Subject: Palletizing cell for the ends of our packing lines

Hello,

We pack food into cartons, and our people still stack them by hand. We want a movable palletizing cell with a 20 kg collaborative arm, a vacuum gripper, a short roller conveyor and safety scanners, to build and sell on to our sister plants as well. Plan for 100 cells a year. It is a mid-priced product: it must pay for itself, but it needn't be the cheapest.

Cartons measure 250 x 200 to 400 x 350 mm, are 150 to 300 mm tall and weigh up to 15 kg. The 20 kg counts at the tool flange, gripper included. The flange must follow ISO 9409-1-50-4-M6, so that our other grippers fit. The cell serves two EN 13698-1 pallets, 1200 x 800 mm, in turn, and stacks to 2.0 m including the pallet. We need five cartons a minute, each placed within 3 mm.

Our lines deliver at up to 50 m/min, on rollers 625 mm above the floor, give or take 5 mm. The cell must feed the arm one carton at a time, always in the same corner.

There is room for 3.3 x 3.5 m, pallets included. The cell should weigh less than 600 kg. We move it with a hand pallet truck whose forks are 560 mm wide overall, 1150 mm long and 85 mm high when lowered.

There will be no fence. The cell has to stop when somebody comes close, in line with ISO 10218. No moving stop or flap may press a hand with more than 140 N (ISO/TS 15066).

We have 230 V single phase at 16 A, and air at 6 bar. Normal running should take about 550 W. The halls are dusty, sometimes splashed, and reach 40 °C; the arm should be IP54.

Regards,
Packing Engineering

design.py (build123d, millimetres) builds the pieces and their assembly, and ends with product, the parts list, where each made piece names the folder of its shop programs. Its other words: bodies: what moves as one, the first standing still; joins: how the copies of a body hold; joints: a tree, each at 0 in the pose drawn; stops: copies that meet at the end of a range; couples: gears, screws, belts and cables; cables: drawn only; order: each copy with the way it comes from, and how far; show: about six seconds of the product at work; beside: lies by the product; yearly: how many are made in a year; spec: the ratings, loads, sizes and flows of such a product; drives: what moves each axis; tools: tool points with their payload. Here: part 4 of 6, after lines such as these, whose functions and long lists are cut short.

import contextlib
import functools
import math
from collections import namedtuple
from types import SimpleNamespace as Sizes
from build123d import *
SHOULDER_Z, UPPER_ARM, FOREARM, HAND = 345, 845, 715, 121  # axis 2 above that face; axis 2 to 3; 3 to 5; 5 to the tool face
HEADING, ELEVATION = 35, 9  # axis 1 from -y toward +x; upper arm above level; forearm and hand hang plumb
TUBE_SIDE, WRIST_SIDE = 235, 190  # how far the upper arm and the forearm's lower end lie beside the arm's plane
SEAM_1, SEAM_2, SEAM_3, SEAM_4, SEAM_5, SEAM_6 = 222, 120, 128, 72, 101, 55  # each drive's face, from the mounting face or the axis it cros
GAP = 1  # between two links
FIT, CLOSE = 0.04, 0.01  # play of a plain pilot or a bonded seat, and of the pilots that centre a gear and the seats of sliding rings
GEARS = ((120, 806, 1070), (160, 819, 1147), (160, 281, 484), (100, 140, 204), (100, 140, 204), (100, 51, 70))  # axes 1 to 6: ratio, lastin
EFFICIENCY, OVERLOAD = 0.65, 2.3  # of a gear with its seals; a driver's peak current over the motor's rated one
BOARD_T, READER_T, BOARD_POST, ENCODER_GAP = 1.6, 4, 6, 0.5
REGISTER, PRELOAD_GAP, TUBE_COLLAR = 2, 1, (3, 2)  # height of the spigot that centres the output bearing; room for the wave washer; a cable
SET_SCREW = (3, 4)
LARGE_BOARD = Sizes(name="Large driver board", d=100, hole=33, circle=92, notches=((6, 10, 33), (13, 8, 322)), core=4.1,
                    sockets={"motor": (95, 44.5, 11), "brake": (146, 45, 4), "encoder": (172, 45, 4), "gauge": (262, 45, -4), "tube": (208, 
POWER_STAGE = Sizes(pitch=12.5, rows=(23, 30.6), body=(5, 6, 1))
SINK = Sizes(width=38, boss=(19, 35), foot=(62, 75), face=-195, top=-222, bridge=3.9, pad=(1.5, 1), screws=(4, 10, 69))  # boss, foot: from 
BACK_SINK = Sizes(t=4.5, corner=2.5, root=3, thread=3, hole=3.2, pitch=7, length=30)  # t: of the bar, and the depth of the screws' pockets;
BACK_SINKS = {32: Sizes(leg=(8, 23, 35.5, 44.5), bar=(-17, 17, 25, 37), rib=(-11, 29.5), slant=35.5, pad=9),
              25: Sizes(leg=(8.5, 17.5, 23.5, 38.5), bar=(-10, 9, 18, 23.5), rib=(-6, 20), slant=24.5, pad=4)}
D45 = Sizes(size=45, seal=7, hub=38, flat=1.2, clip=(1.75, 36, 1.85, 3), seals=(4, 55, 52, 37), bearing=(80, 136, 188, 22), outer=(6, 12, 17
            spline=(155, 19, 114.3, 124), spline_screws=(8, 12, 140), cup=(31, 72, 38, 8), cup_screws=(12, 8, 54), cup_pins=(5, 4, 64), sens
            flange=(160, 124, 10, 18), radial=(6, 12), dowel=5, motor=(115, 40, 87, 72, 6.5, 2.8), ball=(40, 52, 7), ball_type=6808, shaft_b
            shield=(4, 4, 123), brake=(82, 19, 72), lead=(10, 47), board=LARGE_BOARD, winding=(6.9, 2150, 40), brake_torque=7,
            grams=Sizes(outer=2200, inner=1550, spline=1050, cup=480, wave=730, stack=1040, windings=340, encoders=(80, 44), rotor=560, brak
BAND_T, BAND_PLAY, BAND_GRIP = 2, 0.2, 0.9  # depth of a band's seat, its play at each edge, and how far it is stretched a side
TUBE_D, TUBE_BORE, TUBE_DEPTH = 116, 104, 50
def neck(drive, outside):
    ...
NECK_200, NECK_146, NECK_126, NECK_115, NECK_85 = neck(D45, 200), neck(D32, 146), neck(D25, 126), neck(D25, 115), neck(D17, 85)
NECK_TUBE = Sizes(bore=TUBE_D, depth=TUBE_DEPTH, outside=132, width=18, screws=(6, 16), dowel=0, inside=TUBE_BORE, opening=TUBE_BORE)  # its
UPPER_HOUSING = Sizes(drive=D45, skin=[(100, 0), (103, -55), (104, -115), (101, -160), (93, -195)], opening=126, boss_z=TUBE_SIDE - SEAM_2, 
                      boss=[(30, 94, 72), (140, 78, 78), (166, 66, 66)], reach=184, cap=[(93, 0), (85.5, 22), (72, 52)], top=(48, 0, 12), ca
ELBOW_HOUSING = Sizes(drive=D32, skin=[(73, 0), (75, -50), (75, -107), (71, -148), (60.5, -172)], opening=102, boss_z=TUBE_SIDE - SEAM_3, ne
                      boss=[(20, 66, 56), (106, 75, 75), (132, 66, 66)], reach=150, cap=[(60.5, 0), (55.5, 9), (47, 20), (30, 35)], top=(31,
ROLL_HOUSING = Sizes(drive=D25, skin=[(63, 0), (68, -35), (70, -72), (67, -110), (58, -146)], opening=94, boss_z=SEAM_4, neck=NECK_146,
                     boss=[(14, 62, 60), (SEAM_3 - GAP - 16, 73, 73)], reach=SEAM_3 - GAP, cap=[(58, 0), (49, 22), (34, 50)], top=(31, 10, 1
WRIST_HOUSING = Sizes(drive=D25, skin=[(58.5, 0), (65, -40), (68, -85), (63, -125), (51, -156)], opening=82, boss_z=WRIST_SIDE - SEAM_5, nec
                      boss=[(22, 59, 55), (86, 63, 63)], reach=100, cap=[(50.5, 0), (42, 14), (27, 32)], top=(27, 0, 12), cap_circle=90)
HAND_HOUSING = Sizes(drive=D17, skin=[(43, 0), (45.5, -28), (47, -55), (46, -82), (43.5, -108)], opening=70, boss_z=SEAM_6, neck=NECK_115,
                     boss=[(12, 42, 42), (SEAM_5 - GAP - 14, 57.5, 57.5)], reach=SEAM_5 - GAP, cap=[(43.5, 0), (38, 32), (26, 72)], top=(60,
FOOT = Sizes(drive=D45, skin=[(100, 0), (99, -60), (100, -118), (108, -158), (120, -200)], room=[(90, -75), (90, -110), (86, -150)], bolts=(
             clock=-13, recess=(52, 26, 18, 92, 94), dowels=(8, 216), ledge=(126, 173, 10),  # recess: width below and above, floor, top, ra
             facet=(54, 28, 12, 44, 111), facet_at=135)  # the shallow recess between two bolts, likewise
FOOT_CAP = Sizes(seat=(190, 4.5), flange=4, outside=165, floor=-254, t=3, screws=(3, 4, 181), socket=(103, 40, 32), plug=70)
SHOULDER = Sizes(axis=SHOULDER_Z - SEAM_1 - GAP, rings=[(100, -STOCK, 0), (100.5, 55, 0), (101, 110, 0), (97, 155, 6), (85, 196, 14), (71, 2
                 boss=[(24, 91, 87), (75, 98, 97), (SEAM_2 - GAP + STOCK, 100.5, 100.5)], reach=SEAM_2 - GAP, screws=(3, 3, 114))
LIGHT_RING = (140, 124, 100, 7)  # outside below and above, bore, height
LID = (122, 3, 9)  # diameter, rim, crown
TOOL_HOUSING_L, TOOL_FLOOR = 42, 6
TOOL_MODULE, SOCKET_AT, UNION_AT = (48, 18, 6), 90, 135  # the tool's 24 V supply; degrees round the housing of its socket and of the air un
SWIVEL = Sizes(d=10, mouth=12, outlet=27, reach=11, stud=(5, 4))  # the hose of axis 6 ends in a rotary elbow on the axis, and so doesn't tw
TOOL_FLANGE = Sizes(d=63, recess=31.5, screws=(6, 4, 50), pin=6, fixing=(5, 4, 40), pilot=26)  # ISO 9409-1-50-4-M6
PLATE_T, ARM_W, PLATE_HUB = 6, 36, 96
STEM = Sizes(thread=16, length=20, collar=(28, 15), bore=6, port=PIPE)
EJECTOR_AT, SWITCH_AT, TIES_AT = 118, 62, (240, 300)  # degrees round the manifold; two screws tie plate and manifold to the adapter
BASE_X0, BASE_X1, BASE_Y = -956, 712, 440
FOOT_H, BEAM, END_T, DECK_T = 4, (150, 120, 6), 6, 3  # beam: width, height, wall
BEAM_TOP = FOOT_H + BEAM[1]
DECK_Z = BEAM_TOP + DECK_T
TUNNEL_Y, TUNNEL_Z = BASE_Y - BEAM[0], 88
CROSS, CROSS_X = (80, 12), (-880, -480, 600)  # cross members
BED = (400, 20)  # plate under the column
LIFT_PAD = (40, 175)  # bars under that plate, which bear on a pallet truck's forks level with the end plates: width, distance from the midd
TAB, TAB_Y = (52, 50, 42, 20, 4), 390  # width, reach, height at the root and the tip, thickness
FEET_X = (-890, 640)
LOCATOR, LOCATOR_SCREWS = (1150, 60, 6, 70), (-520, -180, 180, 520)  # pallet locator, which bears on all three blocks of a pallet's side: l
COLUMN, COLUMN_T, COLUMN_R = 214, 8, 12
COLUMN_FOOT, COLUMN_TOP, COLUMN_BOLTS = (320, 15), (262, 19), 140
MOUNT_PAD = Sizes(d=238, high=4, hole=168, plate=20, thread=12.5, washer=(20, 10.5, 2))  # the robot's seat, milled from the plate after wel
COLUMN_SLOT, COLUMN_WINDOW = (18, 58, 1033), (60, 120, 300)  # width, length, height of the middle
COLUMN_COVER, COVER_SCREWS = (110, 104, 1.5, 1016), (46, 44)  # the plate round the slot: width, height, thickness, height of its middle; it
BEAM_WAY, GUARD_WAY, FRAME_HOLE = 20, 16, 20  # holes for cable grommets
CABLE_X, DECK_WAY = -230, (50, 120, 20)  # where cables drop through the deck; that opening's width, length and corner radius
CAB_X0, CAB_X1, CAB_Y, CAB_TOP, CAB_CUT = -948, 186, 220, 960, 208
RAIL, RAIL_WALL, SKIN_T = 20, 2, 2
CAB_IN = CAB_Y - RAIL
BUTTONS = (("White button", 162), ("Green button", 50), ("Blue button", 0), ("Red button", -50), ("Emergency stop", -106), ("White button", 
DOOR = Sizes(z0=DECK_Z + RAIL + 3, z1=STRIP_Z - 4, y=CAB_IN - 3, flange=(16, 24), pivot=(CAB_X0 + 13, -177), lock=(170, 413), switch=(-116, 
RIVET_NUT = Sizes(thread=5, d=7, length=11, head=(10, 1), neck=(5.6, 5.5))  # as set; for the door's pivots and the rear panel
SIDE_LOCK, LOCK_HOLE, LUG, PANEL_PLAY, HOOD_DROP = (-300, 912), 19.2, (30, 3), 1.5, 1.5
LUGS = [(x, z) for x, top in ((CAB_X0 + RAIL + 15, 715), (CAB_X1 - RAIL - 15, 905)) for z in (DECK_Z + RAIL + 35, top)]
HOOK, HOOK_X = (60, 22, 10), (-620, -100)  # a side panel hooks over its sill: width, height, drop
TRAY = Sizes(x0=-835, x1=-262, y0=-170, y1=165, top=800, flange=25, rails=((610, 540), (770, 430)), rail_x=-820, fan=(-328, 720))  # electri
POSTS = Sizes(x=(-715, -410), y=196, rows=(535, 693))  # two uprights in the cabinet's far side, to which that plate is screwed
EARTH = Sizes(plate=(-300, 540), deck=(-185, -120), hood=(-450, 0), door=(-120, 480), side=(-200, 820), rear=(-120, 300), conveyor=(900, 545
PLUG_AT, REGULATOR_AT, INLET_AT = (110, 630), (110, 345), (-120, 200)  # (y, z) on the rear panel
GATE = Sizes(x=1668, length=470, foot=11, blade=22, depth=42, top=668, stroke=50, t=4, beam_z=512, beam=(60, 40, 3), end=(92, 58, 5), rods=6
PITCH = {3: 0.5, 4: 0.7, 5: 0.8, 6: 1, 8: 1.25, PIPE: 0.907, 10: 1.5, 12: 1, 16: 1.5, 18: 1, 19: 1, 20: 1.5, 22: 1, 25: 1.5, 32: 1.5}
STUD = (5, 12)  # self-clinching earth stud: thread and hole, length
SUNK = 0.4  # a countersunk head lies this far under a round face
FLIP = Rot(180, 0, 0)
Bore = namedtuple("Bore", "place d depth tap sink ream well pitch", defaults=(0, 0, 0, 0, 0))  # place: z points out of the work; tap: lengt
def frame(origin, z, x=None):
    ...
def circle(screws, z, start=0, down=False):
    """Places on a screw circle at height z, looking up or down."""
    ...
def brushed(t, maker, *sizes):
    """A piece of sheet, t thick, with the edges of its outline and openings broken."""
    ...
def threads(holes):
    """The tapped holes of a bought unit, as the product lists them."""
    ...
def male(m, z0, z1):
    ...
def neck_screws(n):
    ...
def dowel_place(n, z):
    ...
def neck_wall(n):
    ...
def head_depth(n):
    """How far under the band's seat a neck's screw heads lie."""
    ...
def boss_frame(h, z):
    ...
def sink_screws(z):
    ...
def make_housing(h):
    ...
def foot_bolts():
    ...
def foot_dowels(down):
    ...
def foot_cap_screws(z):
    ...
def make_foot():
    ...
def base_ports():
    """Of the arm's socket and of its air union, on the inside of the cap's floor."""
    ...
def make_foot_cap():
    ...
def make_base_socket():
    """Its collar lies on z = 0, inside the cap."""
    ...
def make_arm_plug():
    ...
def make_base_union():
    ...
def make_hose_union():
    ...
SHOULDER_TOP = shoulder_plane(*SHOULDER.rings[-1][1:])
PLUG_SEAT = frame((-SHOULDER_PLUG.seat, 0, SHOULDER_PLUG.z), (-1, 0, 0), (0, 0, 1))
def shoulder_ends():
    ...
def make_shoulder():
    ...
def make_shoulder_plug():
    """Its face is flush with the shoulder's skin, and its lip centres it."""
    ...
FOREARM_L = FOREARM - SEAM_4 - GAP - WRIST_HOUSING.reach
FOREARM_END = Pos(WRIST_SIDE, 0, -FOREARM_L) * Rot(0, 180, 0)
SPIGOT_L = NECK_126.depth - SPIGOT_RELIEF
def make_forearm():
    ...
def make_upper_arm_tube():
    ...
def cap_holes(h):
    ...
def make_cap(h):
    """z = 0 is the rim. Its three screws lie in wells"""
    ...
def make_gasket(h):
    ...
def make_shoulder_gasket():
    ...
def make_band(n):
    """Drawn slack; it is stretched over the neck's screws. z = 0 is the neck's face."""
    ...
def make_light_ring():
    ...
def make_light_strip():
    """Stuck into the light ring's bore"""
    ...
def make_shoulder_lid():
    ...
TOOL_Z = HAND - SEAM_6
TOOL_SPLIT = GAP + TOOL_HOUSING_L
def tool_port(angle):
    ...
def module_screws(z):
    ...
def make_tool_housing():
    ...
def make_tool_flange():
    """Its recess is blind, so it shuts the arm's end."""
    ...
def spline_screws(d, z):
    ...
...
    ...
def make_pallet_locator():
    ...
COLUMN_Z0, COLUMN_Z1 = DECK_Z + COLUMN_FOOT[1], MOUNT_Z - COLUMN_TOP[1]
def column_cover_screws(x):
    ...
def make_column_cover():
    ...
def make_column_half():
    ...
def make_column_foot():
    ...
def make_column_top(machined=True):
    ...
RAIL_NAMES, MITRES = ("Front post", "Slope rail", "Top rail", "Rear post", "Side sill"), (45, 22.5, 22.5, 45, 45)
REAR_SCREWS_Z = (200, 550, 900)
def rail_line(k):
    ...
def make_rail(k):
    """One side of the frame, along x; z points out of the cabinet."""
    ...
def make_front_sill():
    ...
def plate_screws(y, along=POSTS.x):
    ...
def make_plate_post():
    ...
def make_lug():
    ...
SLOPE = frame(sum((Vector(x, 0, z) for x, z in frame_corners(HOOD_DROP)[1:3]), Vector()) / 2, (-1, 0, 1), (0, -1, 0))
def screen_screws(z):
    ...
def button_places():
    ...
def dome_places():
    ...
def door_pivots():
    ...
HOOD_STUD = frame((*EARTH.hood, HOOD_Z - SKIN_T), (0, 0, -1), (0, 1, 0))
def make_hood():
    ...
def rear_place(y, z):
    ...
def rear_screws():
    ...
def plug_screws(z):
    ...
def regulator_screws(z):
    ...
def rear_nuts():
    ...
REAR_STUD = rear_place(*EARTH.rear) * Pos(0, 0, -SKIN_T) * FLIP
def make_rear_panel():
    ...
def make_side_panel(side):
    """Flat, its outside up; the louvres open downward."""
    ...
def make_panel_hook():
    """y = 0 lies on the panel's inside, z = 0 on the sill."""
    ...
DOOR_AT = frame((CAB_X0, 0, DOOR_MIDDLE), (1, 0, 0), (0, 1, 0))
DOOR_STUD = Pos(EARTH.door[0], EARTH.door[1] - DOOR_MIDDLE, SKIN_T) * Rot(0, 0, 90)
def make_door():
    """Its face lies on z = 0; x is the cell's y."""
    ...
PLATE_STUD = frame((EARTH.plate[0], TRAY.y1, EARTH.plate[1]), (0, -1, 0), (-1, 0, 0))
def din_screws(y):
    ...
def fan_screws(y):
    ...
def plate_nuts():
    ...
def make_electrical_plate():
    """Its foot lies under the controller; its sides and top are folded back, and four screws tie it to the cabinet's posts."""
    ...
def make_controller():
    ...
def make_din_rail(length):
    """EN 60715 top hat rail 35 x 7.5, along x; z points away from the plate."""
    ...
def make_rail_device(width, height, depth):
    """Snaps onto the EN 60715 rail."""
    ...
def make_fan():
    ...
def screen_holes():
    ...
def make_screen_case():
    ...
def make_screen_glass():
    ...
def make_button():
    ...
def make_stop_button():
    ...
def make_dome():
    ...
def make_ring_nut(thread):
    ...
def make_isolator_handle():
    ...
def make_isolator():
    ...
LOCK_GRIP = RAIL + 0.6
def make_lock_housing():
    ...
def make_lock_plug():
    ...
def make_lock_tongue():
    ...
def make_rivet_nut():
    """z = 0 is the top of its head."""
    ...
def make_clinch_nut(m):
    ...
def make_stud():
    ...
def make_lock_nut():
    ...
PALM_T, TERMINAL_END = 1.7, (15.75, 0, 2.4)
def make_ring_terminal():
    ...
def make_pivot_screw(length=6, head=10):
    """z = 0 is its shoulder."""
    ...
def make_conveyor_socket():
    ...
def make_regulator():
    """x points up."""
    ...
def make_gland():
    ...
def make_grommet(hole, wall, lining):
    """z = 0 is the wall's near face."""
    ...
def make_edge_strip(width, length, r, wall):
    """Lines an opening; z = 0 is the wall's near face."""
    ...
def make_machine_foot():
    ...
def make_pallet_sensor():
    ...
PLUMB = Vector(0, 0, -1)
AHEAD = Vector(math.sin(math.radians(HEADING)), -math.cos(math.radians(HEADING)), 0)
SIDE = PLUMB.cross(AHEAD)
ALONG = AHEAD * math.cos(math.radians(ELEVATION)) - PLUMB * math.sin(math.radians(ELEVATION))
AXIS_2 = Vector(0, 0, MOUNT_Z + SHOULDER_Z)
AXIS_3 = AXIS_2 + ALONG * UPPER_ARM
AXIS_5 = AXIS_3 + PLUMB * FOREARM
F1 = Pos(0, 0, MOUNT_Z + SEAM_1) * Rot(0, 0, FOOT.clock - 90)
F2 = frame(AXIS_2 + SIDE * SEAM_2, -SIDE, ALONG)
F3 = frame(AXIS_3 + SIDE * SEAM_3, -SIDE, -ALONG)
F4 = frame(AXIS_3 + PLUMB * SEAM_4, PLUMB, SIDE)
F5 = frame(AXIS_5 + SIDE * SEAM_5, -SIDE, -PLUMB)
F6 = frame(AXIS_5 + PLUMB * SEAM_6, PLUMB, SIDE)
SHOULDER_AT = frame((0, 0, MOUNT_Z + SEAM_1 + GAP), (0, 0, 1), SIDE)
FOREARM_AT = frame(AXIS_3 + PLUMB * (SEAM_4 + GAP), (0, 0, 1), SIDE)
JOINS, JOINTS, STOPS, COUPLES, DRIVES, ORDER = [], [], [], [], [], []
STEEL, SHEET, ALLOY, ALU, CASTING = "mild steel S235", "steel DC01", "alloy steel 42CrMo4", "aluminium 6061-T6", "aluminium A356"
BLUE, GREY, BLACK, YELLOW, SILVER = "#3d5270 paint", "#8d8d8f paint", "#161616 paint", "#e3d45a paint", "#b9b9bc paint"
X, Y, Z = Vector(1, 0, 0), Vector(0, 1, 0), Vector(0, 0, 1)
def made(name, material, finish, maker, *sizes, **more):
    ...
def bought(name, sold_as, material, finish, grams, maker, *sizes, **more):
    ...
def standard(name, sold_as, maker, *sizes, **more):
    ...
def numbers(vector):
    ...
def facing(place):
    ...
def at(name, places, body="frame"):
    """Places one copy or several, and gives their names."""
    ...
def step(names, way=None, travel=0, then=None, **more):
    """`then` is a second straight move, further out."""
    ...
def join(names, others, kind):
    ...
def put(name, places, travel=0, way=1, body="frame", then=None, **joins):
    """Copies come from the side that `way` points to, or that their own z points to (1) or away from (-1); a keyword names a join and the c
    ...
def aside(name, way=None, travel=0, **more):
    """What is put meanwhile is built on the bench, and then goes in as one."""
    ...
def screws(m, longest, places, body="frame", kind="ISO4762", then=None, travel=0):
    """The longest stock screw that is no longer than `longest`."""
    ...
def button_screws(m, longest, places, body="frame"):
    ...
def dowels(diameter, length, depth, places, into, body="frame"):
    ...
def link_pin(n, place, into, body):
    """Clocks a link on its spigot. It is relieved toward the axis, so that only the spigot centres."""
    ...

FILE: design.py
def ring_nuts(thread, wall, places, body="frame"):
    name = bought(f"Ring nut M{thread}", f"ring nut M{thread}x{PITCH[thread]}", "brass", "nickel", thread / 4, make_ring_nut, thread, threads=threads([Bore(Pos(0, 0, 4), thread, 4, 4)]))
    return put(name, [p * Pos(0, 0, -wall - 4) for p in places], 36, -1, body)


def grommets(hole, wall, places, lining=2, body="frame"):
    name = bought(f"Grommet {hole}x{wall:g}", f"cable grommet for a hole of {hole} in a wall of {wall:g}", "rubber EPDM", "black rubber", hole / 8, make_grommet, hole, wall, lining)
    step(at(name, places, body), in_place="opened")  # squeezed in


def edge_strip(place, width, length, r, wall):
    name = bought(f"Edge strip {wall}", f"rubber edge strip for a wall of {wall}", "rubber EPDM", "black rubber", 12, make_edge_strip, width, length, r, wall)
    step(at(name, place), in_place="opened")


def clinch_nuts(m, wall, places, sheet, then=None):
    """Pressed into the back of the sheet whose face `places` lie on."""
    name = standard(f"Clinch nut M{m}", f"CLINCH M{m}", make_clinch_nut, m)
    put(name, [p * Pos(0, 0, -wall) * FLIP for p in places], 6, then=then, press=sheet)


def rivet_nuts(places, wall):
    n = RIVET_NUT
    name = bought("Rivet nut M5", "blind rivet nut M5, flat head, as set in a wall of 2", "steel", "zinc steel", 2, make_rivet_nut,
                  threads=threads([Bore(Pos(0, 0, -n.neck[1]), n.thread, n.length - n.neck[1], n.length - n.neck[1])]))
    put(name, [p * Pos(0, 0, n.head[1]) for p in places], 15, crimp=wall)


EARTH_POINTS = {}


def earth_point(name, place, wall, sheet, body="frame", then=None):
    """A stud of its own, on bare metal; x points along the lead."""
    put(standard("Earth stud", "STUD M{}x{}".format(*STUD), make_stud, finish=BLACK), place * Pos(0, 0, -wall), 15, -1, body, then, press=sheet)
    put(bought("Ring terminal", "bare ring terminal 4 mm2, M5", "copper", "tin", 1.5, make_ring_terminal), place, 15, body=body)
    put(standard("Lock nut M5", "ISO7040 M5", make_lock_nut), place * Pos(0, 0, PALM_T), 15, body=body)
    EARTH_POINTS[name] = body, place


def within(place, places):
    return [place * p for p in places]


def hinge(name, on, moves, point, axis, **more):
    JOINTS.append({"name": name, "type": "hinge", "on": on, "moves": moves, "at": numbers(point), "axis": numbers(axis), **more})


SIDES = (("near", -1), ("far", 1))


# ================================================================ base and column
def beside_base(side, x, z):
    return frame((x, side * BASE_Y, z), (0, side, 0), (-side, 0, 0))


def build_base():
    beam = {s: made(f"Base beam {word}", STEEL, BLACK, make_base_beam, s) for word, s in SIDES}
    with aside("base frame"):
        beams = put(beam[-1], Pos())
        inner = put(made("Cross member", STEEL, BLACK, make_cross_member), [Pos(x, 0, BEAM_TOP - CROSS[1] / 2) for x in CROSS_X], 60)
        inner += put(made("Column bed", STEEL, BLACK, brushed, BED[1], make_column_bed), Pos(0, 0, BEAM_TOP - BED[1]), 60)
        beams += put(beam[1], Pos(), 60, Y)
        join(inner, beams, "weld")
        put(made("Lifting pad", STEEL, BLACK, make_lifting_pad), [Pos(0, s * LIFT_PAD[1], TUNNEL_Z) for _, s in SIDES], 20, -1, weld=inner[-1:])
        for x, s in ((BEAM_X0, -1), (BEAM_X1, 1)):
            plate = put(made("End plate", STEEL, BLACK, brushed, END_T, make_end_plate), frame((x, 0, 0), (s, 0, 0), (0, s, 0)), 40, weld=beams)
            put(made("Floor tab", STEEL, BLACK, make_floor_tab), [frame((x + s * END_T, y, FOOT_H + 1), Z, (s, 0, 0)) for y in (-TAB_Y, TAB_Y)], 40, X * s, weld=plate)
        put(bought("Machine foot", "rubber machine foot 70, M10 stud", "rubber", "black rubber", 60, make_machine_foot, threads=male(10, 0, 14)),
            [Pos(x, s * BEAM_Y, FOOT_H) for x in FEET_X for s in (-1, 1)], 20, -1)
    grommets(BEAM_WAY, BEAM[2], [p for _, s in SIDES for p in beam_ways(s)])
    with aside("deck", Z, 40):
        deck = put(made("Deck", STEEL, "#48484b paint", brushed, DECK_T, make_deck), Pos(0, 0, BEAM_TOP))
        clinch_nuts(5, DECK_T, controller_screws(DECK_Z), deck)
        earth_point("deck", frame((*EARTH.deck, DECK_Z), Z, -X), DECK_T, deck)
        edge_strip(Pos(CABLE_X, 0, DECK_Z), *DECK_WAY, DECK_T)
    button_screws(5, 10, deck_screws(DECK_Z))
    places = [beside_base(s, 0, LOCATOR[3]) for _, s in SIDES]
    put(bought("Pallet sensor", "photoelectric sensor M18, 24 V, PNP", "stainless steel", "black plastic", 60, make_pallet_sensor, threads=male(18, 0, -40)), places, 50)
    put(made("Pallet locator", STEEL, BLACK, brushed, LOCATOR[2], make_pallet_locator), places, 30)
    screws(5, 12, [p * h.place for p in places for h in locator_holes()], kind="ISO10642")
    with aside("column", Z, 40):
        foot = put(made("Column foot", STEEL, BLACK, brushed, COLUMN_FOOT[1], make_column_foot), Pos(0, 0, DECK_Z))
        half = made("Column half", STEEL, BLACK, make_column_half)
        halves = put(half, Pos(), 30, weld=foot)
        halves += put(half, Rot(0, 0, 180), 130, X, weld=foot + halves)
        top = put(made("Column top", STEEL, BLACK, make_column_top), Pos(0, 0, COLUMN_Z1), 30, weld=halves)
    screws(10, 35, column_bolts(COLUMN_Z0))
    width, length, z = COLUMN_WINDOW
    edge_strip(frame((-COLUMN / 2, 0, z), -X, Y), width, length, width / 2, COLUMN_T)
    first, second = within(F1, foot_dowels(False))
    dowels(FOOT.dowels[0], 20, 10, [first], top)
    put(bought("Diamond pin", "diamond locating pin 8 x 20", "steel", "steel", 6, make_diamond_pin, FOOT.dowels[0], 20), second * Pos(0, 0, -10), 23, press=top)


# ================================================================ cabinet
# Devices on the two rails: name, what it is, width, height, depth, grams
RAIL_DEVICES = ((("Terminals", "mains terminal row with earth clamp, 230 V 16 A", 40, 60, 50, 120), ("Circuit breaker", "residual current breaker with overload C16, 230 V", 36, 86, 74, 220),
                 ("Contactors", "two safety contactors 230 V 18 A, coils 24 V", 90, 78, 92, 700), ("Power supply", "rail power supply 230 V to 24 V 10 A 240 W", 60, 124, 117, 900),
                 ("Valve block", "valve block, two air feeds: vacuum valve, open without current, and gate valve, 24 V 2 W", 64, 90, 70, 450),
                 ("Dump valve", f"monitored dump valve 24 V 2 W, vented without current, with a regulator locked at {GATE.bar} bar", 32, 90, 70, 350),
                 ("Earth block", "earth distribution block, 10 ways", 32, 60, 50, 90),
                 ("Release unit", "brake release supply with its own sealed battery, charged from 24 V, 48 V 3 A out, fused, with button and interlock inputs", 106, 90, 84, 1300)),
                (("Safety controller", "safety controller 24 V, 16 inputs, 8 outputs, EtherCAT", 68, 100, 118, 420), ("Industrial PC", "fanless industrial PC 24 V 30 W", 130, 110, 96, 1100),
                 ("Signal module", "EtherCAT module 24 V, 16 inputs, 16 outputs", 50, 100, 72, 200), ("Roller driver", "motor roller driver 24 V 5 A", 45, 100, 72, 180),
                 ("Safety relay", "safety relay, two force-guided contacts in series, 24 V 6 A", 23, 100, 110, 190),
                 ("Branch breakers", "electronic circuit breaker 24 V, 8 channels, each set from 1 to 6 A", 41, 100, 110, 210)))
DEVICE_AT = {}


def build_electrics():
    with aside("electrical plate", Z, 40):
        plate = put(made("Electrical plate", "galvanised steel DX51D", "zinc steel", make_electrical_plate), Pos())
        clinch_nuts(4, SKIN_T, plate_nuts(), plate)
        earth_point("plate", PLATE_STUD, SKIN_T, plate)
        places = [frame((TRAY.rail_x, TRAY.y1, z), -Y, X) for z, _ in TRAY.rails]
        rails = [put(bought(name, f"top hat rail EN 60715 35 x 7.5, {length} long", "steel", "zinc steel", round(0.3 * length), make_din_rail, length), place, 20)[0]
                 for name, place, (_, length) in zip(("Long DIN rail", "DIN rail"), places, TRAY.rails)]
        button_screws(4, 6, din_screws(TRAY.y1 - 1))
        for rail, place, devices in zip(rails, places, RAIL_DEVICES):
            x = 18
            for name, sold_as, width, height, depth, grams in devices:
                put(bought(name, sold_as, "PC", "light grey plastic", grams, make_rail_device, width, height, depth), place * Pos(x, 0, 0), 30, snap=[rail])
                DEVICE_AT[name] = place * Pos(x + width / 2, 0, 0.7 * depth), 3 * height / 8
                x += width + 6
        put(bought("Fan", "fan 120 x 25, 24 V 3 W", "PBT", "black plastic", 160, make_fan), frame((TRAY.fan[0], TRAY.y1 + SKIN_T, TRAY.fan[1]), Y, X), 30)
        button_screws(4, 30, fan_screws(TRAY.y1 + SKIN_T + 25))
        put(bought("Arm controller", "arm controller, 230 V in, logic on 24 V, 48 V 45 A out, limited to 80 A peak, brake shunt, safe stop inputs, CAN to the joints, EtherCAT to the PC", "steel", "dark grey paint", 13000, make_controller), Pos(), 340, -Y)
    button_screws(5, 12, controller_screws(DECK_Z + SKIN_T + 3))


def cam_lock(name, place, on):
    """x points along the tongue when it is locked."""
    sold_as = "quarter-turn cam lock M19 with detents"
    housing = at(bought("Lock housing", sold_as, "zinc", "chrome", 30, make_lock_housing, threads=male(19, 0, -18)), place, on)
    plug = at(bought("Lock plug", sold_as, "zinc", "chrome", 18, make_lock_plug, threads=threads([Bore(Pos(0, 0, -LOCK_GRIP) * FLIP, 5, 10, 10)])), place, name)
    step(housing + plug, facing(place), 30)
    ring_nuts(19, SKIN_T, [place], on)
    hinge(name, on, name, place.position, facing(place), holds_by=housing + plug)


def lock_tongue(name, place, then):
    put(bought("Lock tongue", "cam lock tongue 42", "steel", "zinc steel", 15, make_lock_tongue), place, 40, -1, name, then)
    screws(5, 10, [place * Pos(0, 0, -LOCK_GRIP - 2.5) * FLIP], name, then=then, travel=40)


DOOR_STOP = frame((CAB_X0 + DOOR.flange[0], CAB_IN - LUG[0] / 2, 250), X, Y)


def build_cabinet():
    pivots = [p * Pos(0, 0, RIVET_NUT.head[1]) for p in door_pivots()]
    with aside("cabinet", -X, 1200):
        rails = {}
        for _, s in SIDES:
            for k, name in enumerate(RAIL_NAMES):
                start, way, _ = rail_line(k)
                place = frame(start + Y * (s * (CAB_Y - RAIL / 2)), (-way.Z, 0, way.X), way)
                rails[s, name] = put(made(name, STEEL, BLACK, make_rail, k), place, 40, Y * s)
            for name, following in zip(RAIL_NAMES, RAIL_NAMES[1:] + RAIL_NAMES[:1]):
                join(rails[s, name], rails[s, following], "weld")
            for x, z in LUGS:
                put(made("Lug", STEEL, BLACK, make_lug), frame((x, s * (CAB_Y - SKIN_T - LUG[1]), z), (0, s, 0), X), 30, weld=rails[s, "Front post" if x < 0 else "Rear post"])
        posts = put(made("Plate post", STEEL, BLACK, make_plate_post), [Pos(x, POSTS.y + RAIL / 2, 0) for x in POSTS.x], 40, Y, weld=rails[1, "Side sill"] + rails[1, "Top rail"])
        sill = put(made("Front sill", STEEL, BLACK, make_front_sill), Pos(CAB_X0 + RAIL / 2, 0, DECK_Z + RAIL / 2), 40, -X, weld=rails[-1, "Front post"] + rails[1, "Front post"])
        stop = put("Lug", DOOR_STOP, 40, -1, weld=rails[1, "Front post"])
        hood = put(made("Hood", SHEET, BLACK, brushed, SKIN_T, make_hood), Pos(), 300, Z, weld=[rails[s, name][0] for _, s in SIDES for name in RAIL_NAMES[:3]])
        earth_point("hood", HOOD_STUD, SKIN_T, hood)
        for place, wall in zip(door_pivots(), (sill, hood)):
            rivet_nuts([place], wall)
        for _, s in SIDES:
            rivet_nuts(looking(X, *((CAB_X1, s * (CAB_Y - RAIL / 2), z) for z in REAR_SCREWS_Z)), rails[s, "Rear post"])
        for x, post in zip(POSTS.x, posts):
            rivet_nuts(plate_screws(POSTS.y, [x]), [post])
        sold_as = "touch screen 15.6 inch, 24 V 15 W"
        step(at(bought("Screen case", sold_as, "aluminium", "dark grey paint", 2200, make_screen_case, threads=threads(screen_holes())), SLOPE)
             + at(bought("Screen glass", sold_as, "glass", "#0c1014 plastic", 450, make_screen_glass), SLOPE), -facing(SLOPE), 60)
        button_screws(4, 8, within(SLOPE, screen_screws(0)))
        for (name, _), place in zip(BUTTONS, button_places()):
            if name == "Emergency stop":
                bought(name, "emergency stop button 22 mm, two break contacts 24 V", "PC", "red plastic", 60, make_stop_button, threads=male(22, 0, -32))
            else:
                colour = name.split()[0].lower()
                bought(name, f"lit push button 22 mm, {colour}, 24 V", "PC", f"{colour} plastic", 30, make_button, threads=male(22, 0, -32))
            put(name, place, 40)
        for colour, place in zip(("red", "green"), dome_places()):
            put(bought(f"{colour.title()} dome", f"dome light with sounder, {colour}, 24 V 2 W", "PC", {"red": "#f0584a plastic", "green": "#7fd99a plastic"}[colour], 70, make_dome,
                       threads=male(22, 0, -20)), place, 30)
        ring_nuts(22, SKIN_T, button_places() + dome_places())
    for _, s in SIDES:
        screws(6, 16, [p for p in cabinet_bolts(DECK_Z + RAIL_WALL) if p.position.Y * s > 0], then=Y * (60 * s), travel=40)
    gap = POSTS.y - RIVET_NUT.head[1] - TRAY.y1 - SKIN_T
    put(bought("Plate spacer", f"spacer sleeve 12 x 5.3 x {gap}", "steel", "zinc steel", 20, plain_ring, 12, 5.3, 0, gap), plate_screws(POSTS.y - RIVET_NUT.head[1]), 20, -X, then=Y * 80)
    screws(5, 45, plate_screws(TRAY.y1))

    lock = frame((CAB_X0, *DOOR.lock), -X, Y)
    put(bought("Door washer", "nylon spacer 12 x 6.2 x 2", "PA6", "black plastic", 0.2, plain_ring, 12, 6.2, 0, 2), pivots, 20)
    with aside("door", -X, 100):
        door = put(made("Door", SHEET, BLACK, brushed, SKIN_T, make_door), DOOR_AT, body="door")
        earth_point("door", DOOR_AT * DOOR_STUD, SKIN_T, door, "door")
        switch = frame((CAB_X0, *DOOR.switch), -X, Z)
        put(bought("Isolator handle", "padlockable handle for a main switch, M22 hub", "PA6", "black plastic", 70, make_isolator_handle, threads=male(22, 0, -12)), switch, 20, body="door")
        put(bought("Isolator", "main switch, two poles, 230 V 16 A", "PA6", "grey plastic", 120, make_isolator, threads=threads([Bore(FLIP, 22, 12, 12)])),
            switch * Pos(0, 0, -SKIN_T) * FLIP, 20, body="door")
        hinge("door", "frame", "door", pivots[0].position, Z, range=[0, DOOR.opens], holds_by="hand", after={"door lock": 90})
        cam_lock("door lock", lock, "door")
    lock_tongue("door lock", lock, Y * 120)
    put(bought("Pivot screw", "shoulder screw 6 x 6, M5 x 12", "steel", "blackened steel", 5, make_pivot_screw, threads=male(5, 0, -12)), pivots, 25)
    STOPS.extend([{"joint": "door", "at": 0, "between": door + stop}, {"joint": "door", "at": DOOR.opens, "between": door + rails[-1, "Front post"]}])

    for word, s in SIDES:
        place = frame((0, s * (CAB_Y - SKIN_T), 0), (0, s, 0), (-s, 0, 0))
        lock = frame((SIDE_LOCK[0], s * CAB_Y, SIDE_LOCK[1]), (0, s, 0), Z)
        foot = {"at": [0, s * CAB_Y, DECK_Z + RAIL + PANEL_PLAY], "axis": [1, 0, 0], "angle": -10 * s}
        with aside(f"{word} panel", Z, HOOK[2], then=Y * (60 * s), turn=foot):  # hooked over the sill, and swung up against the lugs
            panel = put(made(f"Side panel {word}", SHEET, BLACK, make_side_panel, s), place)
            put(made("Panel hook", SHEET, BLACK, make_panel_hook), [Pos(x, s * (CAB_Y - SKIN_T), DECK_Z + RAIL) * Rot(0, 0, 90 - 90 * s) for x in HOOK_X], 30, Y * -s, weld=panel)
            earth_point(word, frame((EARTH.side[0], s * (CAB_Y - SKIN_T), EARTH.side[1]), (0, -s, 0), -X), SKIN_T, panel)
            cam_lock(f"{word} lock", lock, "frame")
        lock_tongue(f"{word} lock", lock, X * 560)

    with aside("rear panel", X, 260):
        panel = put(made("Rear panel", SHEET, BLACK, brushed, SKIN_T, make_rear_panel), Pos())
        clinch_nuts(4, SKIN_T, rear_nuts(), panel)
        earth_point("rear", REAR_STUD, SKIN_T, panel)
        # The socket takes the feeding line's signals; this conveyor's own leads run under the deck, and part at plugs behind the base
        put(bought("Conveyor socket", "heavy-duty socket, 16 poles, with locking levers", "aluminium", SILVER, 260, make_conveyor_socket), rear_place(*PLUG_AT), 30)
        button_screws(4, 8, within(rear_place(*PLUG_AT), plug_screws(4)))
        put(bought("Air regulator", "filter regulator G1/4 with gauge, 6 bar", "aluminium", SILVER, 420, make_regulator), rear_place(*REGULATOR_AT), 20)
        button_screws(4, 8, within(rear_place(*REGULATOR_AT), regulator_screws(3)))
        put(bought("Mains gland", "cable gland M22 with strain relief", "PA6", "black plastic", 15, make_gland, threads=male(22, 0, -12)), rear_place(*INLET_AT), 20)
        ring_nuts(22, SKIN_T, [rear_place(*INLET_AT)])
    button_screws(5, 16, rear_screws())


def close_column():
    """The arm's cable is plugged through a hand hole, and the covers go on."""
    put(bought("Arm plug", "hybrid cable plug M32, 2 x 70 A, earth and 4 signals, with strain relief", "zinc", "nickel", 190, make_arm_plug,
               threads=threads([Bore(Pos(0, 0, -10), FOOT_CAP.socket[2], 11, 11)])), F1 * base_ports()[0], 13, -1, then=X * 130)
    for place, way in ((Pos(), -X), (Rot(0, 0, 180), X)):
        put(made("Column cover", SHEET, BLACK, make_column_cover), place, 20, way)
        button_screws(4, 8, within(place, column_cover_screws(-COLUMN / 2 - COLUMN_COVER[2])))


# ================================================================ arm
def ball_bearing(d, place, case, rotor, way):
    """Sealed; the inner ring is pressed on the shaft, and the outer one slides into its seat."""
    bore, outside, width = d.ball
    rings = []
    for word, body in (("outer", case), ("inner", rotor)):
        sizes = d.ball, word == "outer"
        name = bought(f"Ball bearing {bore} {word} ring", f"sealed ball bearing {d.ball_type}-2RS, {bore} x {outside} x {width}", "bearing steel", "steel",
                      round(0.045 * width * (outside if sizes[1] else bore)), make_ball_ring, *sizes)
        rings.append(at(name, place, body))
    step(rings[0] + rings[1], way, 90)
    return rings[1]


def lip_seal(name, shaft, outside, width, place, body, into):
    put(bought(name, f"rotary shaft seal {shaft} x {outside} x {width}, FKM", "rubber FKM", "black rubber", round((outside - shaft) * outside * width / 500, 1), make_lip_seal, shaft, outside, width),
        place, 70, body=body, press=into)


def set_screws(place, holes, body):
    m, length = SET_SCREW
    put(standard(f"Set screw M{m}x{length}", f"ISO4026 M{m}x{length}", make_set_screw, m, length), [place * h.place * Pos(0, 0, 0.4 + length - h.depth) for h in holes], 22, body=body)

def build_drive(n, d, here, output, case, link):
    """Drive n: `here` is its housing's frame, on body `case`; `output` is the frame of what its gear turns, on body `link`."""
    size, g, rotor, up = d.size, d.grams, f"rotor {n}", facing(here)
    (ratio, lasting, peak), (torque, rpm, amps) = GEARS[n - 1], d.winding
    gear, kit = f"strain wave gear set, high torque, hollow input, size {size}, {ratio}:1, {lasting} N m, {peak} N m peak", f"{size}x{ratio}"
    motor = f"frameless motor {d.motor[0]} x {d.motor[1]}, {torque} N m, 48 V, {amps} A, {rpm} rpm, {round(torque * rpm / 9.55, -1):g} W"

    def level(z):
        return here * Pos(0, 0, z)

    # The gear makers' order: flexspline and circular spline go together first, on the output bearing; the wave generator comes last, on its motor, turned slowly as it goes in.
    with aside(f"drive {n}", up, 260):
        bearing = f"crossed roller bearing {d.bearing[0]} x {d.bearing[2]} x {d.bearing[3]}, bolted rings"
        outer = at(bought(f"Output bearing {size} outer ring", bearing, "bearing steel", "steel", g.outer, make_bearing_outer, d), here, case)
        step(outer + at(bought(f"Output bearing {size} inner ring", bearing, "bearing steel", "steel", g.inner, make_bearing_inner, d, threads=threads(bearing_inner_holes(d))), output, link))
        put(made(f"Spline carrier {size}", ALU, "aluminium", make_spline_carrier, d), here, 20, -1, case, press=outer)
        with aside(f"sensor {n}", up, 50):
            sensor = put(made(f"Torque sensor {size}", ALLOY, "steel", make_torque_sensor, d), output, body=link)
            dowels(d.cup_pins[0], 2 * d.cup[3], d.cup[3], within(output, cup_pins(d, d.z_cup)), sensor, link)
            floor = output * Pos(0, 0, d.z_cup + d.sensor[2] - d.seals[0])
            lip_seal(f"Sensor seal {size}", d.tube[0], d.seals[3], d.seals[0], floor, link, sensor)
            put(bought(f"Gauge strip {size}", f"two separate strain gauge bridges on a flexible circuit for a bore of {d.sensor[0] - 2 * d.sensor[1]:g}, 3.3 V", "polyimide", "#c87a1e plastic", round(size / 40, 1),
                       make_gauge_strip, d), output, 30, body=link, glue=sensor)
        with aside(f"flange {n}", up, 240):  # tube and pin are pressed in while the flange lies on the anvil
            flange = put(made(f"Output flange {size}", "aluminium 7075-T6", "aluminium", make_output_flange, d), output, body=link)
            put(made("Cable shaft 45" if d is D45 else f"Cable tube {size}", ALLOY, "steel", make_cable_tube, d), output, 240, body=link, press=flange)
            link_pin(d, output * dowel_place(neck(d, 0), d.z_rim), flange, link)
        screws(d.inner[0], d.z_web - d.z_bearing + 2.5 * d.inner[0], within(output, inner_screws(d, d.z_web)), link)
        cup = put(bought(f"Flexspline {kit}", gear, "steel", "steel", g.cup, make_flexspline, d), output, 240, -1, link)
        screws(d.cup_screws[0], d.cup[3] + d.sensor[2], within(output, circle(d.cup_screws, d.z_cup - d.cup[3], down=True)), link, travel=240)
        put(bought(f"Circular spline {kit}", gear, "ductile iron", "steel", g.spline, make_circular_spline, d), here, 240, -1, case)
        screws(d.spline_screws[0], d.spline[1] + 2.5 * d.spline_screws[0], within(here, spline_screws(d, d.z_spline)), case)

        with aside(f"motor {n}", -up, 200):
            body = put(made(f"Drive case {size}", ALU, "aluminium", make_drive_case, d), here, body=case)
            put(bought(f"Wave washer {size}", f"wave washer for bearing {d.ball_type}, {1.5 * d.ball[0]:g} N at {PRELOAD_GAP} high", "spring steel", "blackened steel", round(size / 35, 1), make_wave_washer, d,
                       flexible=True), level(d.z_front - PRELOAD_GAP), 90, body=case)
            front = ball_bearing(d, level(d.z_front), case, rotor, up)
            stator = at(bought(f"Stator {size}", f"stator of {motor}", "electrical steel", "dark grey paint", g.stack, make_stator, d), here, case)
            step(stator + at(bought(f"End winding {size}", f"stator of {motor}", "copper", "copper", g.windings / 2, make_end_winding, d),
                             [level(d.z_stack), level(d.z_stack - d.motor[1] - d.motor[4])], case), -up, 70)
            join(stator, body, "glue")
            with aside(rotor, -up, 120):
                shaft = put(made(f"Rotor shaft {size}", ALLOY, "steel", make_rotor_shaft, d), here, body=rotor, press=front)
                magnets = put(bought(f"Rotor {size}", f"rotor of {motor}", "steel", "nickel", g.rotor, make_rotor, d), here, 100, -1, rotor, glue=shaft)
            shield = put(made(f"End shield {size}", ALU, "aluminium", make_end_shield, d), here, 50, -1, case)
            hole, radius = d.lead
            put(bought(f"Lead sleeve {size}", f"insulating sleeve {hole} outside, wall 0.4", "silicone", "white rubber", 0.1, plain_ring, hole - FIT, hole - 0.8, d.z_brake, d.z_shield),
                here * Pos(0, radius, 0), 15, -1, case, glue=shield)
            screws(d.shield[0], d.ball[2] + 9.5, within(here, shield_screws(d, d.z_brake)), case)
            join(ball_bearing(d, level(d.z_brake), case, rotor, -up), shaft, "press")
            brake = f"spring-applied brake {d.brake_torque} N m, 48 V, with a splined hub"
            disc = at(bought(f"Brake disc {size}", brake, "steel", "dark grey paint", g.disc, make_brake_disc, d), here, rotor)
            step(at(bought(f"Brake body {size}", brake, "steel", "zinc steel", g.brake, make_brake_body, d), here, case) + disc, -up, 40)
            screws(3, d.brake[1] + 6, within(here, brake_screws(d, d.z_back)), case)
            clip = bought(f"Circlip {d.hub}", f"shaft circlip DIN 471 {d.hub} x {d.clip[0]}, groove {d.clip[1]} x {d.clip[2]}", "spring steel", "blackened steel", round(d.hub ** 2 / 250, 1), make_circlip, d,
                          flexible=True)
            put(clip, level(clip_grooves(d)[1][2] - d.clip[0] - d.z_clip), 15, -1, rotor, snap=shaft)
            put(bought(f"Motor encoder {size}", f"magnetic encoder ring {encoder_diameter(d)} x {d.hub} on a hub, 17 bit", "stainless steel", "dark grey paint", g.encoders[0], make_motor_encoder, d,
                       threads=threads(motor_encoder_holes(d))), here, 15, -1, rotor)
            set_screws(here, motor_encoder_holes(d), rotor)
            length = d.z_brake - d.z_reader
            put(bought(f"Standoff {length:g}", f"hexagon standoff M3 x {length:g}, male and female", "brass", "brass", 4, make_standoff, length,
                       threads=male(3, 0, -6) + threads([Bore(Pos(0, 0, length), 3, 8, 8)])), within(here, posts(d, d.z_brake)), 40, body=case)
            lip_seal(f"Rotor seal {size}", d.ball[0], d.seals[1], d.seals[0], level(d.z_seal), case, body)
            wave = put(bought(f"Wave generator {kit}", gear, "steel", "steel", g.wave, make_wave_generator, d), here, 70, body=rotor)
            put(clip, here, 70, body=rotor, snap=shaft)
            lip_seal(f"Tube seal {size}", d.tube[0], d.seals[2], d.seals[0], level(d.z_nose + 0.5), rotor, wave)
        screws(3, tie_length(d), within(here, tie_screws(d, tie_seat(d))), case, travel=70)

        encoder = f"hollow-shaft encoder {encoder_diameter(d)} x {d.tube[0]} with its own ball bearing, absolute, 20 bit, turn counter that needs no battery, two separate heads, and a third for the motor's ring, 3.3 V"
        step(at(bought(f"Encoder reader {size}", encoder, "aluminium", "black plastic", size, make_encoder_reader, d), here, case)
             + at(bought(f"Output encoder {size}", encoder, "stainless steel", "dark grey paint", g.encoders[1], make_output_encoder, d, threads=threads(output_encoder_holes(d))), output, link), -up, 40)
        set_screws(output, output_encoder_holes(d), link)
        if size in BACK_SINKS:
            with aside(f"heat sink {n}", -up, 50):
                sink = put(made(f"Heat sink {size}", ALU, "aluminium", make_back_sink, d), here, body=case)
                put(bought(f"Thermal pad {size}", f"soft insulating thermal pad {SINK.pad[0]} thick, 8 W/mK", "silicone", "grey rubber", BACK_SINKS[size].pad / 10, make_back_pad, d),
                    here, 20, -1, case, glue=sink)
            screws(BACK_SINK.thread, BACK_SINK.length, within(here, back_sink_screws(d, back_sink_levels(d)[1])), case)
        put(bought("Board spacer", f"spacer sleeve 5.5 x 3.2 x {BOARD_POST}", "brass", "brass", 0.8, plain_ring, 5.5, 3.2, 0, BOARD_POST), within(here, posts(d, d.z_reader - READER_T)), 20, body=case)
        with aside(f"board {n}", -up, 80):
            board = put(made(d.board.name, "FR4", "green plastic", make_driver_board, d.board), level(d.z_board) * FLIP, body=case)
            if d.board is LARGE_BOARD:
                put(bought("Power transistor", "MOSFET 80 V 100 A, 2.6 mOhm, package 5 x 6 cooled on both sides", "epoxy", "black plastic", 0.1, make_power_transistor),
                    [here * Pos(k * POWER_STAGE.pitch, y, d.z_board - BOARD_T) * FLIP for y in POWER_STAGE.rows for k in (-1, 0, 1)], 5, body=case, solder=board)
        screws(3, 16, within(here, posts(d, d.z_board - BOARD_T)), case)
    screws(d.outer[0], d.z_bearing - d.z_seat + 2 * d.outer[0], within(here, outer_screws(d, d.z_bearing)), case)
    seal = put(bought(f"Shaft seal {size}", f"rotary shaft seal {d.flange[0]} x {d.bearing[2]} x {d.seal}, NBR", "rubber NBR", "black rubber", g.seal, make_shaft_seal, d), here, 40, body=case)
    if d is D45:
        with aside(f"heat sink {n}", -up, 50):
            sink = put(made("Heat sink", ALU, "aluminium", make_heat_sink), here, body=case)
            put(bought("Thermal pad", f"soft insulating thermal pad {SINK.pad[0]} thick, 8 W/mK", "silicone", "grey rubber", 1.5, make_thermal_pad), here, 20, body=case, glue=sink)
        screws(SINK.screws[0], SINK.face - SINK.top + 8, within(here, sink_screws(SINK.top)), case)
    return Sizes(seal=seal, motor=stator + magnets, gear=wave + cup)


def close_neck(n, place, body):
    """The radial screws of a neck, and the band over them."""
    m, deep = n.screws[0], head_depth(n)
    screws(m, min(3.4 * m, (n.outside - n.inside) / 2 - BAND_T - deep + SUNK), [place * p * Pos(0, 0, -deep) for p in neck_screws(n)], body, "ISO10642", travel=neck_wall(n) + 3 * m + 3)
    band = at(made(f"Band {n.outside}", "rubber EPDM", "#3d5270 rubber", make_band, n), place, body)
    step(band, in_place="opened")  # it is closed, and is stretched over the link
    return band


def output_frame(neck_place):
    return neck_place * FLIP * Pos(0, 0, -GAP)


def neck_of(h, here):
    return here * boss_frame(h, -h.boss_z)


SHOULDER_NECKS = [SHOULDER_AT * end.place for end in shoulder_ends()[:2]]
# name, housing, its frame and body, the neck on its drive's output and that neck's body
HOUSINGS = (("Upper arm", UPPER_HOUSING, F2, "upper arm", SHOULDER_NECKS[1], "shoulder"), ("Elbow", ELBOW_HOUSING, F3, "upper arm", neck_of(ROLL_HOUSING, F4), "elbow"),
            ("Roll", ROLL_HOUSING, F4, "elbow", FOREARM_AT, "forearm"), ("Wrist", WRIST_HOUSING, F5, "forearm", neck_of(HAND_HOUSING, F6), "hand"),
            ("Hand", HAND_HOUSING, F6, "hand", F6 * Pos(0, 0, GAP) * FLIP, "tool"))
# on, moves, a point, the axis, range from the pose as drawn, speed
# With 20 kg, a level arm asks about 685 N m of axis 2 and 255 of axis 3, and a level hand 72 of axes 4 and 5: each within its rated torque.
UPRIGHT = 90 - ELEVATION
AXES = (("frame", "shoulder", AXIS_2, Z, (-360, 360), 100), ("shoulder", "upper arm", AXIS_2, SIDE, (UPRIGHT - 125, UPRIGHT + 125), 80),
        ("upper arm", "elbow", AXIS_3, SIDE, (20 - UPRIGHT, 340 - UPRIGHT), 100), ("elbow", "forearm", AXIS_3, PLUMB, (-360, 360), 180),
        ("forearm", "hand", AXIS_5, SIDE, (-360, 360), 180), ("hand", "tool", AXIS_5, PLUMB, (-360, 360), 180))


def add_axis(n, d, case, parts):
    (on, moves, point, axis, travel, speed), (ratio, lasting, most) = AXES[n - 1], GEARS[n - 1]
    torque = d.winding[0] * ratio * EFFICIENCY
    rated, peak = round(min(torque, lasting)), round(min(OVERLOAD * torque, most))
    hinge(f"axis {n}", on, moves, point, axis, range=[round(a, 1) for a in travel])
    hinge(f"rotor {n}", case, f"rotor {n}", point, axis if case == on else -axis)
    COUPLES.append({"follows": f"rotor {n}", "drive": f"axis {n}", "ratio": -ratio, "between": parts.gear, "unit": True})
    DRIVES.append({"joint": f"axis {n}", "by": parts.motor, "rated": rated, "peak": peak, "speed": speed, "brake": True})


def build_housing(n, way):
    """A housing with drive n in it goes on as one; its cap follows once the cables are plugged."""
    name, h, here, body, output, link = HOUSINGS[n - 2]
    with aside(f"joint {n}", way, 80):
        housing = put(made(f"{name} housing", CASTING, BLUE, make_housing, h), here, body=body)
        parts = build_drive(n, h.drive, here, output_frame(output), body, link)
        join(parts.seal, housing, "press")
    add_axis(n, h.drive, body, parts)
    return housing


def hose_span(first, second):
    return [(place * Pos(*point)).position for place, point in (first, second)]


# In each link the hose is parted by a push-in union, in the middle of a straight span: a joint comes off without unthreading it.
HOSE_SPANS = {"shoulder": hose_span((F1, (-20, 24, 70)), (F2, (-22, 10, 62))),
              "upper arm": hose_span(*((F2, (x, 20, -UPPER_HOUSING.boss_z)) for x in (UPPER_ARM - 230, UPPER_ARM - 110))),
              "elbow": hose_span((F4, (92, 12, -78)), (F4, (52, 28, -80))),
              "forearm": hose_span(*((FOREARM_AT, (WRIST_SIDE, -8, z - FOREARM_L)) for z in (40, -10)))}


def hose_union(body, way):
    start, end = HOSE_SPANS[body]
    put(bought("Hose union", "straight push-in union for hose 4", "PBT", "black plastic", 3, make_hose_union), frame((start + end) / 2, end - start), 130, way, body)


def close_foot():
    socket, union = within(F1, base_ports())
    thread = FOOT_CAP.socket[2]
    with aside("foot cap", -Z, 60):
        put(made("Foot cap", "PA12", "black plastic", make_foot_cap), F1)
        put(bought("Base socket", "hybrid panel socket M32, 2 x 70 A, earth and 4 signals", "zinc", "nickel", 90, make_base_socket, threads=male(thread, 0, -21)), socket, 60)
        ring_nuts(thread, FOOT_CAP.t, [socket])
        put(bought("Base union", "push-in bulkhead union M12x1 for hose 4, at both ends", "brass", "nickel", 12, make_base_union, threads=male(12, 0, -16)), union, 60)
        ring_nuts(12, FOOT_CAP.t, [union])
    screws(3, 10, within(F1, foot_cap_screws(FOOT_CAP.seat[1] - SEAM_1 - FOOT_CAP.flange)), kind="ISO10642", travel=45)


def build_arm():
    """It is built, wired and closed on a stand, and then hoisted onto the column."""
    with aside("arm", Z, 80):
        build_links()
        close_foot()
    outside, bore, t = MOUNT_PAD.washer
    for place in within(F1, foot_bolts()):
        outward = Plane(place).x_dir * 50
        put(standard("Washer M10", "ISO7089 M10", plain_ring, outside, bore, 0, t), place, 5, then=outward)
        screws(FOOT.bolts[0], 30, [place * Pos(0, 0, t)], then=outward)


def build_links():
    foot = put(made("Foot", CASTING, GREY, make_foot), F1)
    parts = build_drive(1, D45, F1, output_frame(SHOULDER_NECKS[0]), "frame", "shoulder")
    join(parts.seal, foot, "press")
    add_axis(1, D45, "frame", parts)

    shoulder = put(made("Shoulder", CASTING, BLUE, make_shoulder), SHOULDER_AT, 40, body="shoulder")
    join(close_neck(NECK_200, SHOULDER_NECKS[0], "shoulder"), shoulder, "press")
    hose_union("shoulder", SIDE)
    upper = build_housing(2, SIDE)
    join(close_neck(NECK_200, SHOULDER_NECKS[1], "shoulder"), shoulder, "press")

    put(made("Upper arm tube", ALU, GREY, make_upper_arm_tube), neck_of(UPPER_HOUSING, F2) * Pos(0, 0, -TUBE_DEPTH), 80, body="upper arm")
    join(close_neck(NECK_TUBE, neck_of(UPPER_HOUSING, F2), "upper arm"), upper, "press")
    hose_union("upper arm", ALONG)
    elbow = build_housing(3, ALONG)
    join(close_neck(NECK_TUBE, neck_of(ELBOW_HOUSING, F3), "upper arm"), elbow, "press")
    hose_union("elbow", -SIDE)
    roll = build_housing(4, -SIDE)
    join(close_neck(NECK_146, neck_of(ROLL_HOUSING, F4), "elbow"), roll, "press")
    forearm = put(made("Forearm", CASTING, BLUE, make_forearm), FOREARM_AT, 40, -1, "forearm")
    join(close_neck(NECK_126, FOREARM_AT, "forearm"), forearm, "press")
    hose_union("forearm", PLUMB)
    link_pin(NECK_126, FOREARM_AT * FOREARM_END * dowel_place(NECK_126, SPIGOT_L), forearm, "forearm")
    wrist = build_housing(5, PLUMB)
    join(close_neck(NECK_126, neck_of(WRIST_HOUSING, F5), "forearm"), wrist, "press")
    hand = build_housing(6, -SIDE)
    join(close_neck(NECK_115, neck_of(HAND_HOUSING, F6), "hand"), hand, "press")

    with aside("tool end", PLUMB, 40):
        tool = put(made("Tool housing", ALU, BLUE, make_tool_housing), F6, body="tool")
        flange = put(made("Tool flange", ALU, "aluminium", make_tool_flange), F6, 20, body="tool")
        screws(TOOL_FLANGE.fixing[0], TOOL_FLOOR + 10, within(F6, circle(TOOL_FLANGE.fixing, TOOL_SPLIT - TOOL_FLOOR, 45, down=True)), "tool")
        put(bought("Tool module", "potted tool module: 48 V to 24 V 1 A, short-circuit proof, with CAN, inputs and outputs, and a fuse of 2 A in its lead's plug", "PBT", "black plastic", 12, make_tool_module, threads=threads(swivel_seat())), F6, 45, -1, "tool")
        screws(3, 10, within(F6, module_screws(MODULE_TOP)), "tool", travel=40)
        put(bought("Swivel", "rotary push-in elbow for hose 4, on ball bearings, endless, with a mounting stud M5", "brass", "nickel", 12, make_swivel,
                   threads=male(SWIVEL.stud[0], MODULE_TOP, MODULE_TOP + SWIVEL.stud[1])), F6 * Rot(0, 0, UNION_AT), 40, -1, "tool")
        put(bought("Tool socket", "panel connector M12, 8 poles, 24 V 2 A", "brass", "nickel", 12, make_tool_socket, threads=male(12, 0, -10) + male(12, 2, 10)), F6 * tool_port(SOCKET_AT), 20, body="tool")
        put(bought("Air union", "push-in bulkhead union M12x1 for hose 4", "brass", "nickel", 10, make_air_union, threads=male(12, 0, -10)), F6 * tool_port(UNION_AT), 20, body="tool")
    join(close_neck(NECK_85, HOUSINGS[-1][4], "tool"), tool, "press")
    dowels(TOOL_FLANGE.pin, 12, 7, within(F6, circle((0, 1, TOOL_FLANGE.screws[2]), TOOL_Z, 45)), flange, "tool")

    for name, h, here, body, *_ in HOUSINGS:
        rim = here * Pos(0, 0, h.skin[-1][1]) * FLIP
        put(made(f"{name} gasket", "foam", "black rubber", make_gasket, h), rim, 40, body=body)
        put(made(f"{name} cap", "PA12", BLUE, make_cap, h), rim, 60, body=body)
        screws(3, 10, within(rim, cap_holes(h)), body, then=AHEAD * 200 if h is HAND_HOUSING else None, travel=75)
    put(made("Shoulder plug", "PA12", BLUE, make_shoulder_plug), SHOULDER_AT, 20, facing(SHOULDER_AT * PLUG_SEAT), "shoulder", glue=shoulder)
    top = SHOULDER_AT * SHOULDER_TOP
    put(made("Shoulder gasket", "foam", "black rubber", make_shoulder_gasket), top * Pos(0, 0, -SHOULDER.recess[1]), 20, body="shoulder")
    with aside("light", facing(top), 20):
        light = put(made("Light ring", "acrylic", "#d5dde6 plastic", make_light_ring), top, body="shoulder")
        put(bought("Light strip", "colour LED strip 8 wide with CAN driver, 48 V 2 W, with a fuse of 2 A in its plug", "polyimide", "white plastic", 5, make_light_strip), top, 20, body="shoulder", glue=light)
        put(made("Shoulder lid", "PA12", BLUE, make_shoulder_lid), top * Pos(0, 0, LIGHT_RING[3]), 20, body="shoulder", glue=light)
    screws(3, 16, within(top, circle(SHOULDER.screws, LIGHT_RING[3] + LID[1])), "shoulder", "ISO10642")


# ================================================================ gripper
CUP_PLACES = [F6 * Pos(x, y, PLATE_Z + PLATE_T) * Rot(0, 0, angle) for (x, y), angle in zip(CUPS, CUP_ANGLES)]
ELBOW_PLACES = [p * Pos(0, 0, -STEM.length) * Rot(0, 180, 0) for p in CUP_PLACES]
EJECTOR_PLACE, SWITCH_PLACE = F6 * manifold_port(EJECTOR_AT), F6 * manifold_port(SWITCH_AT)
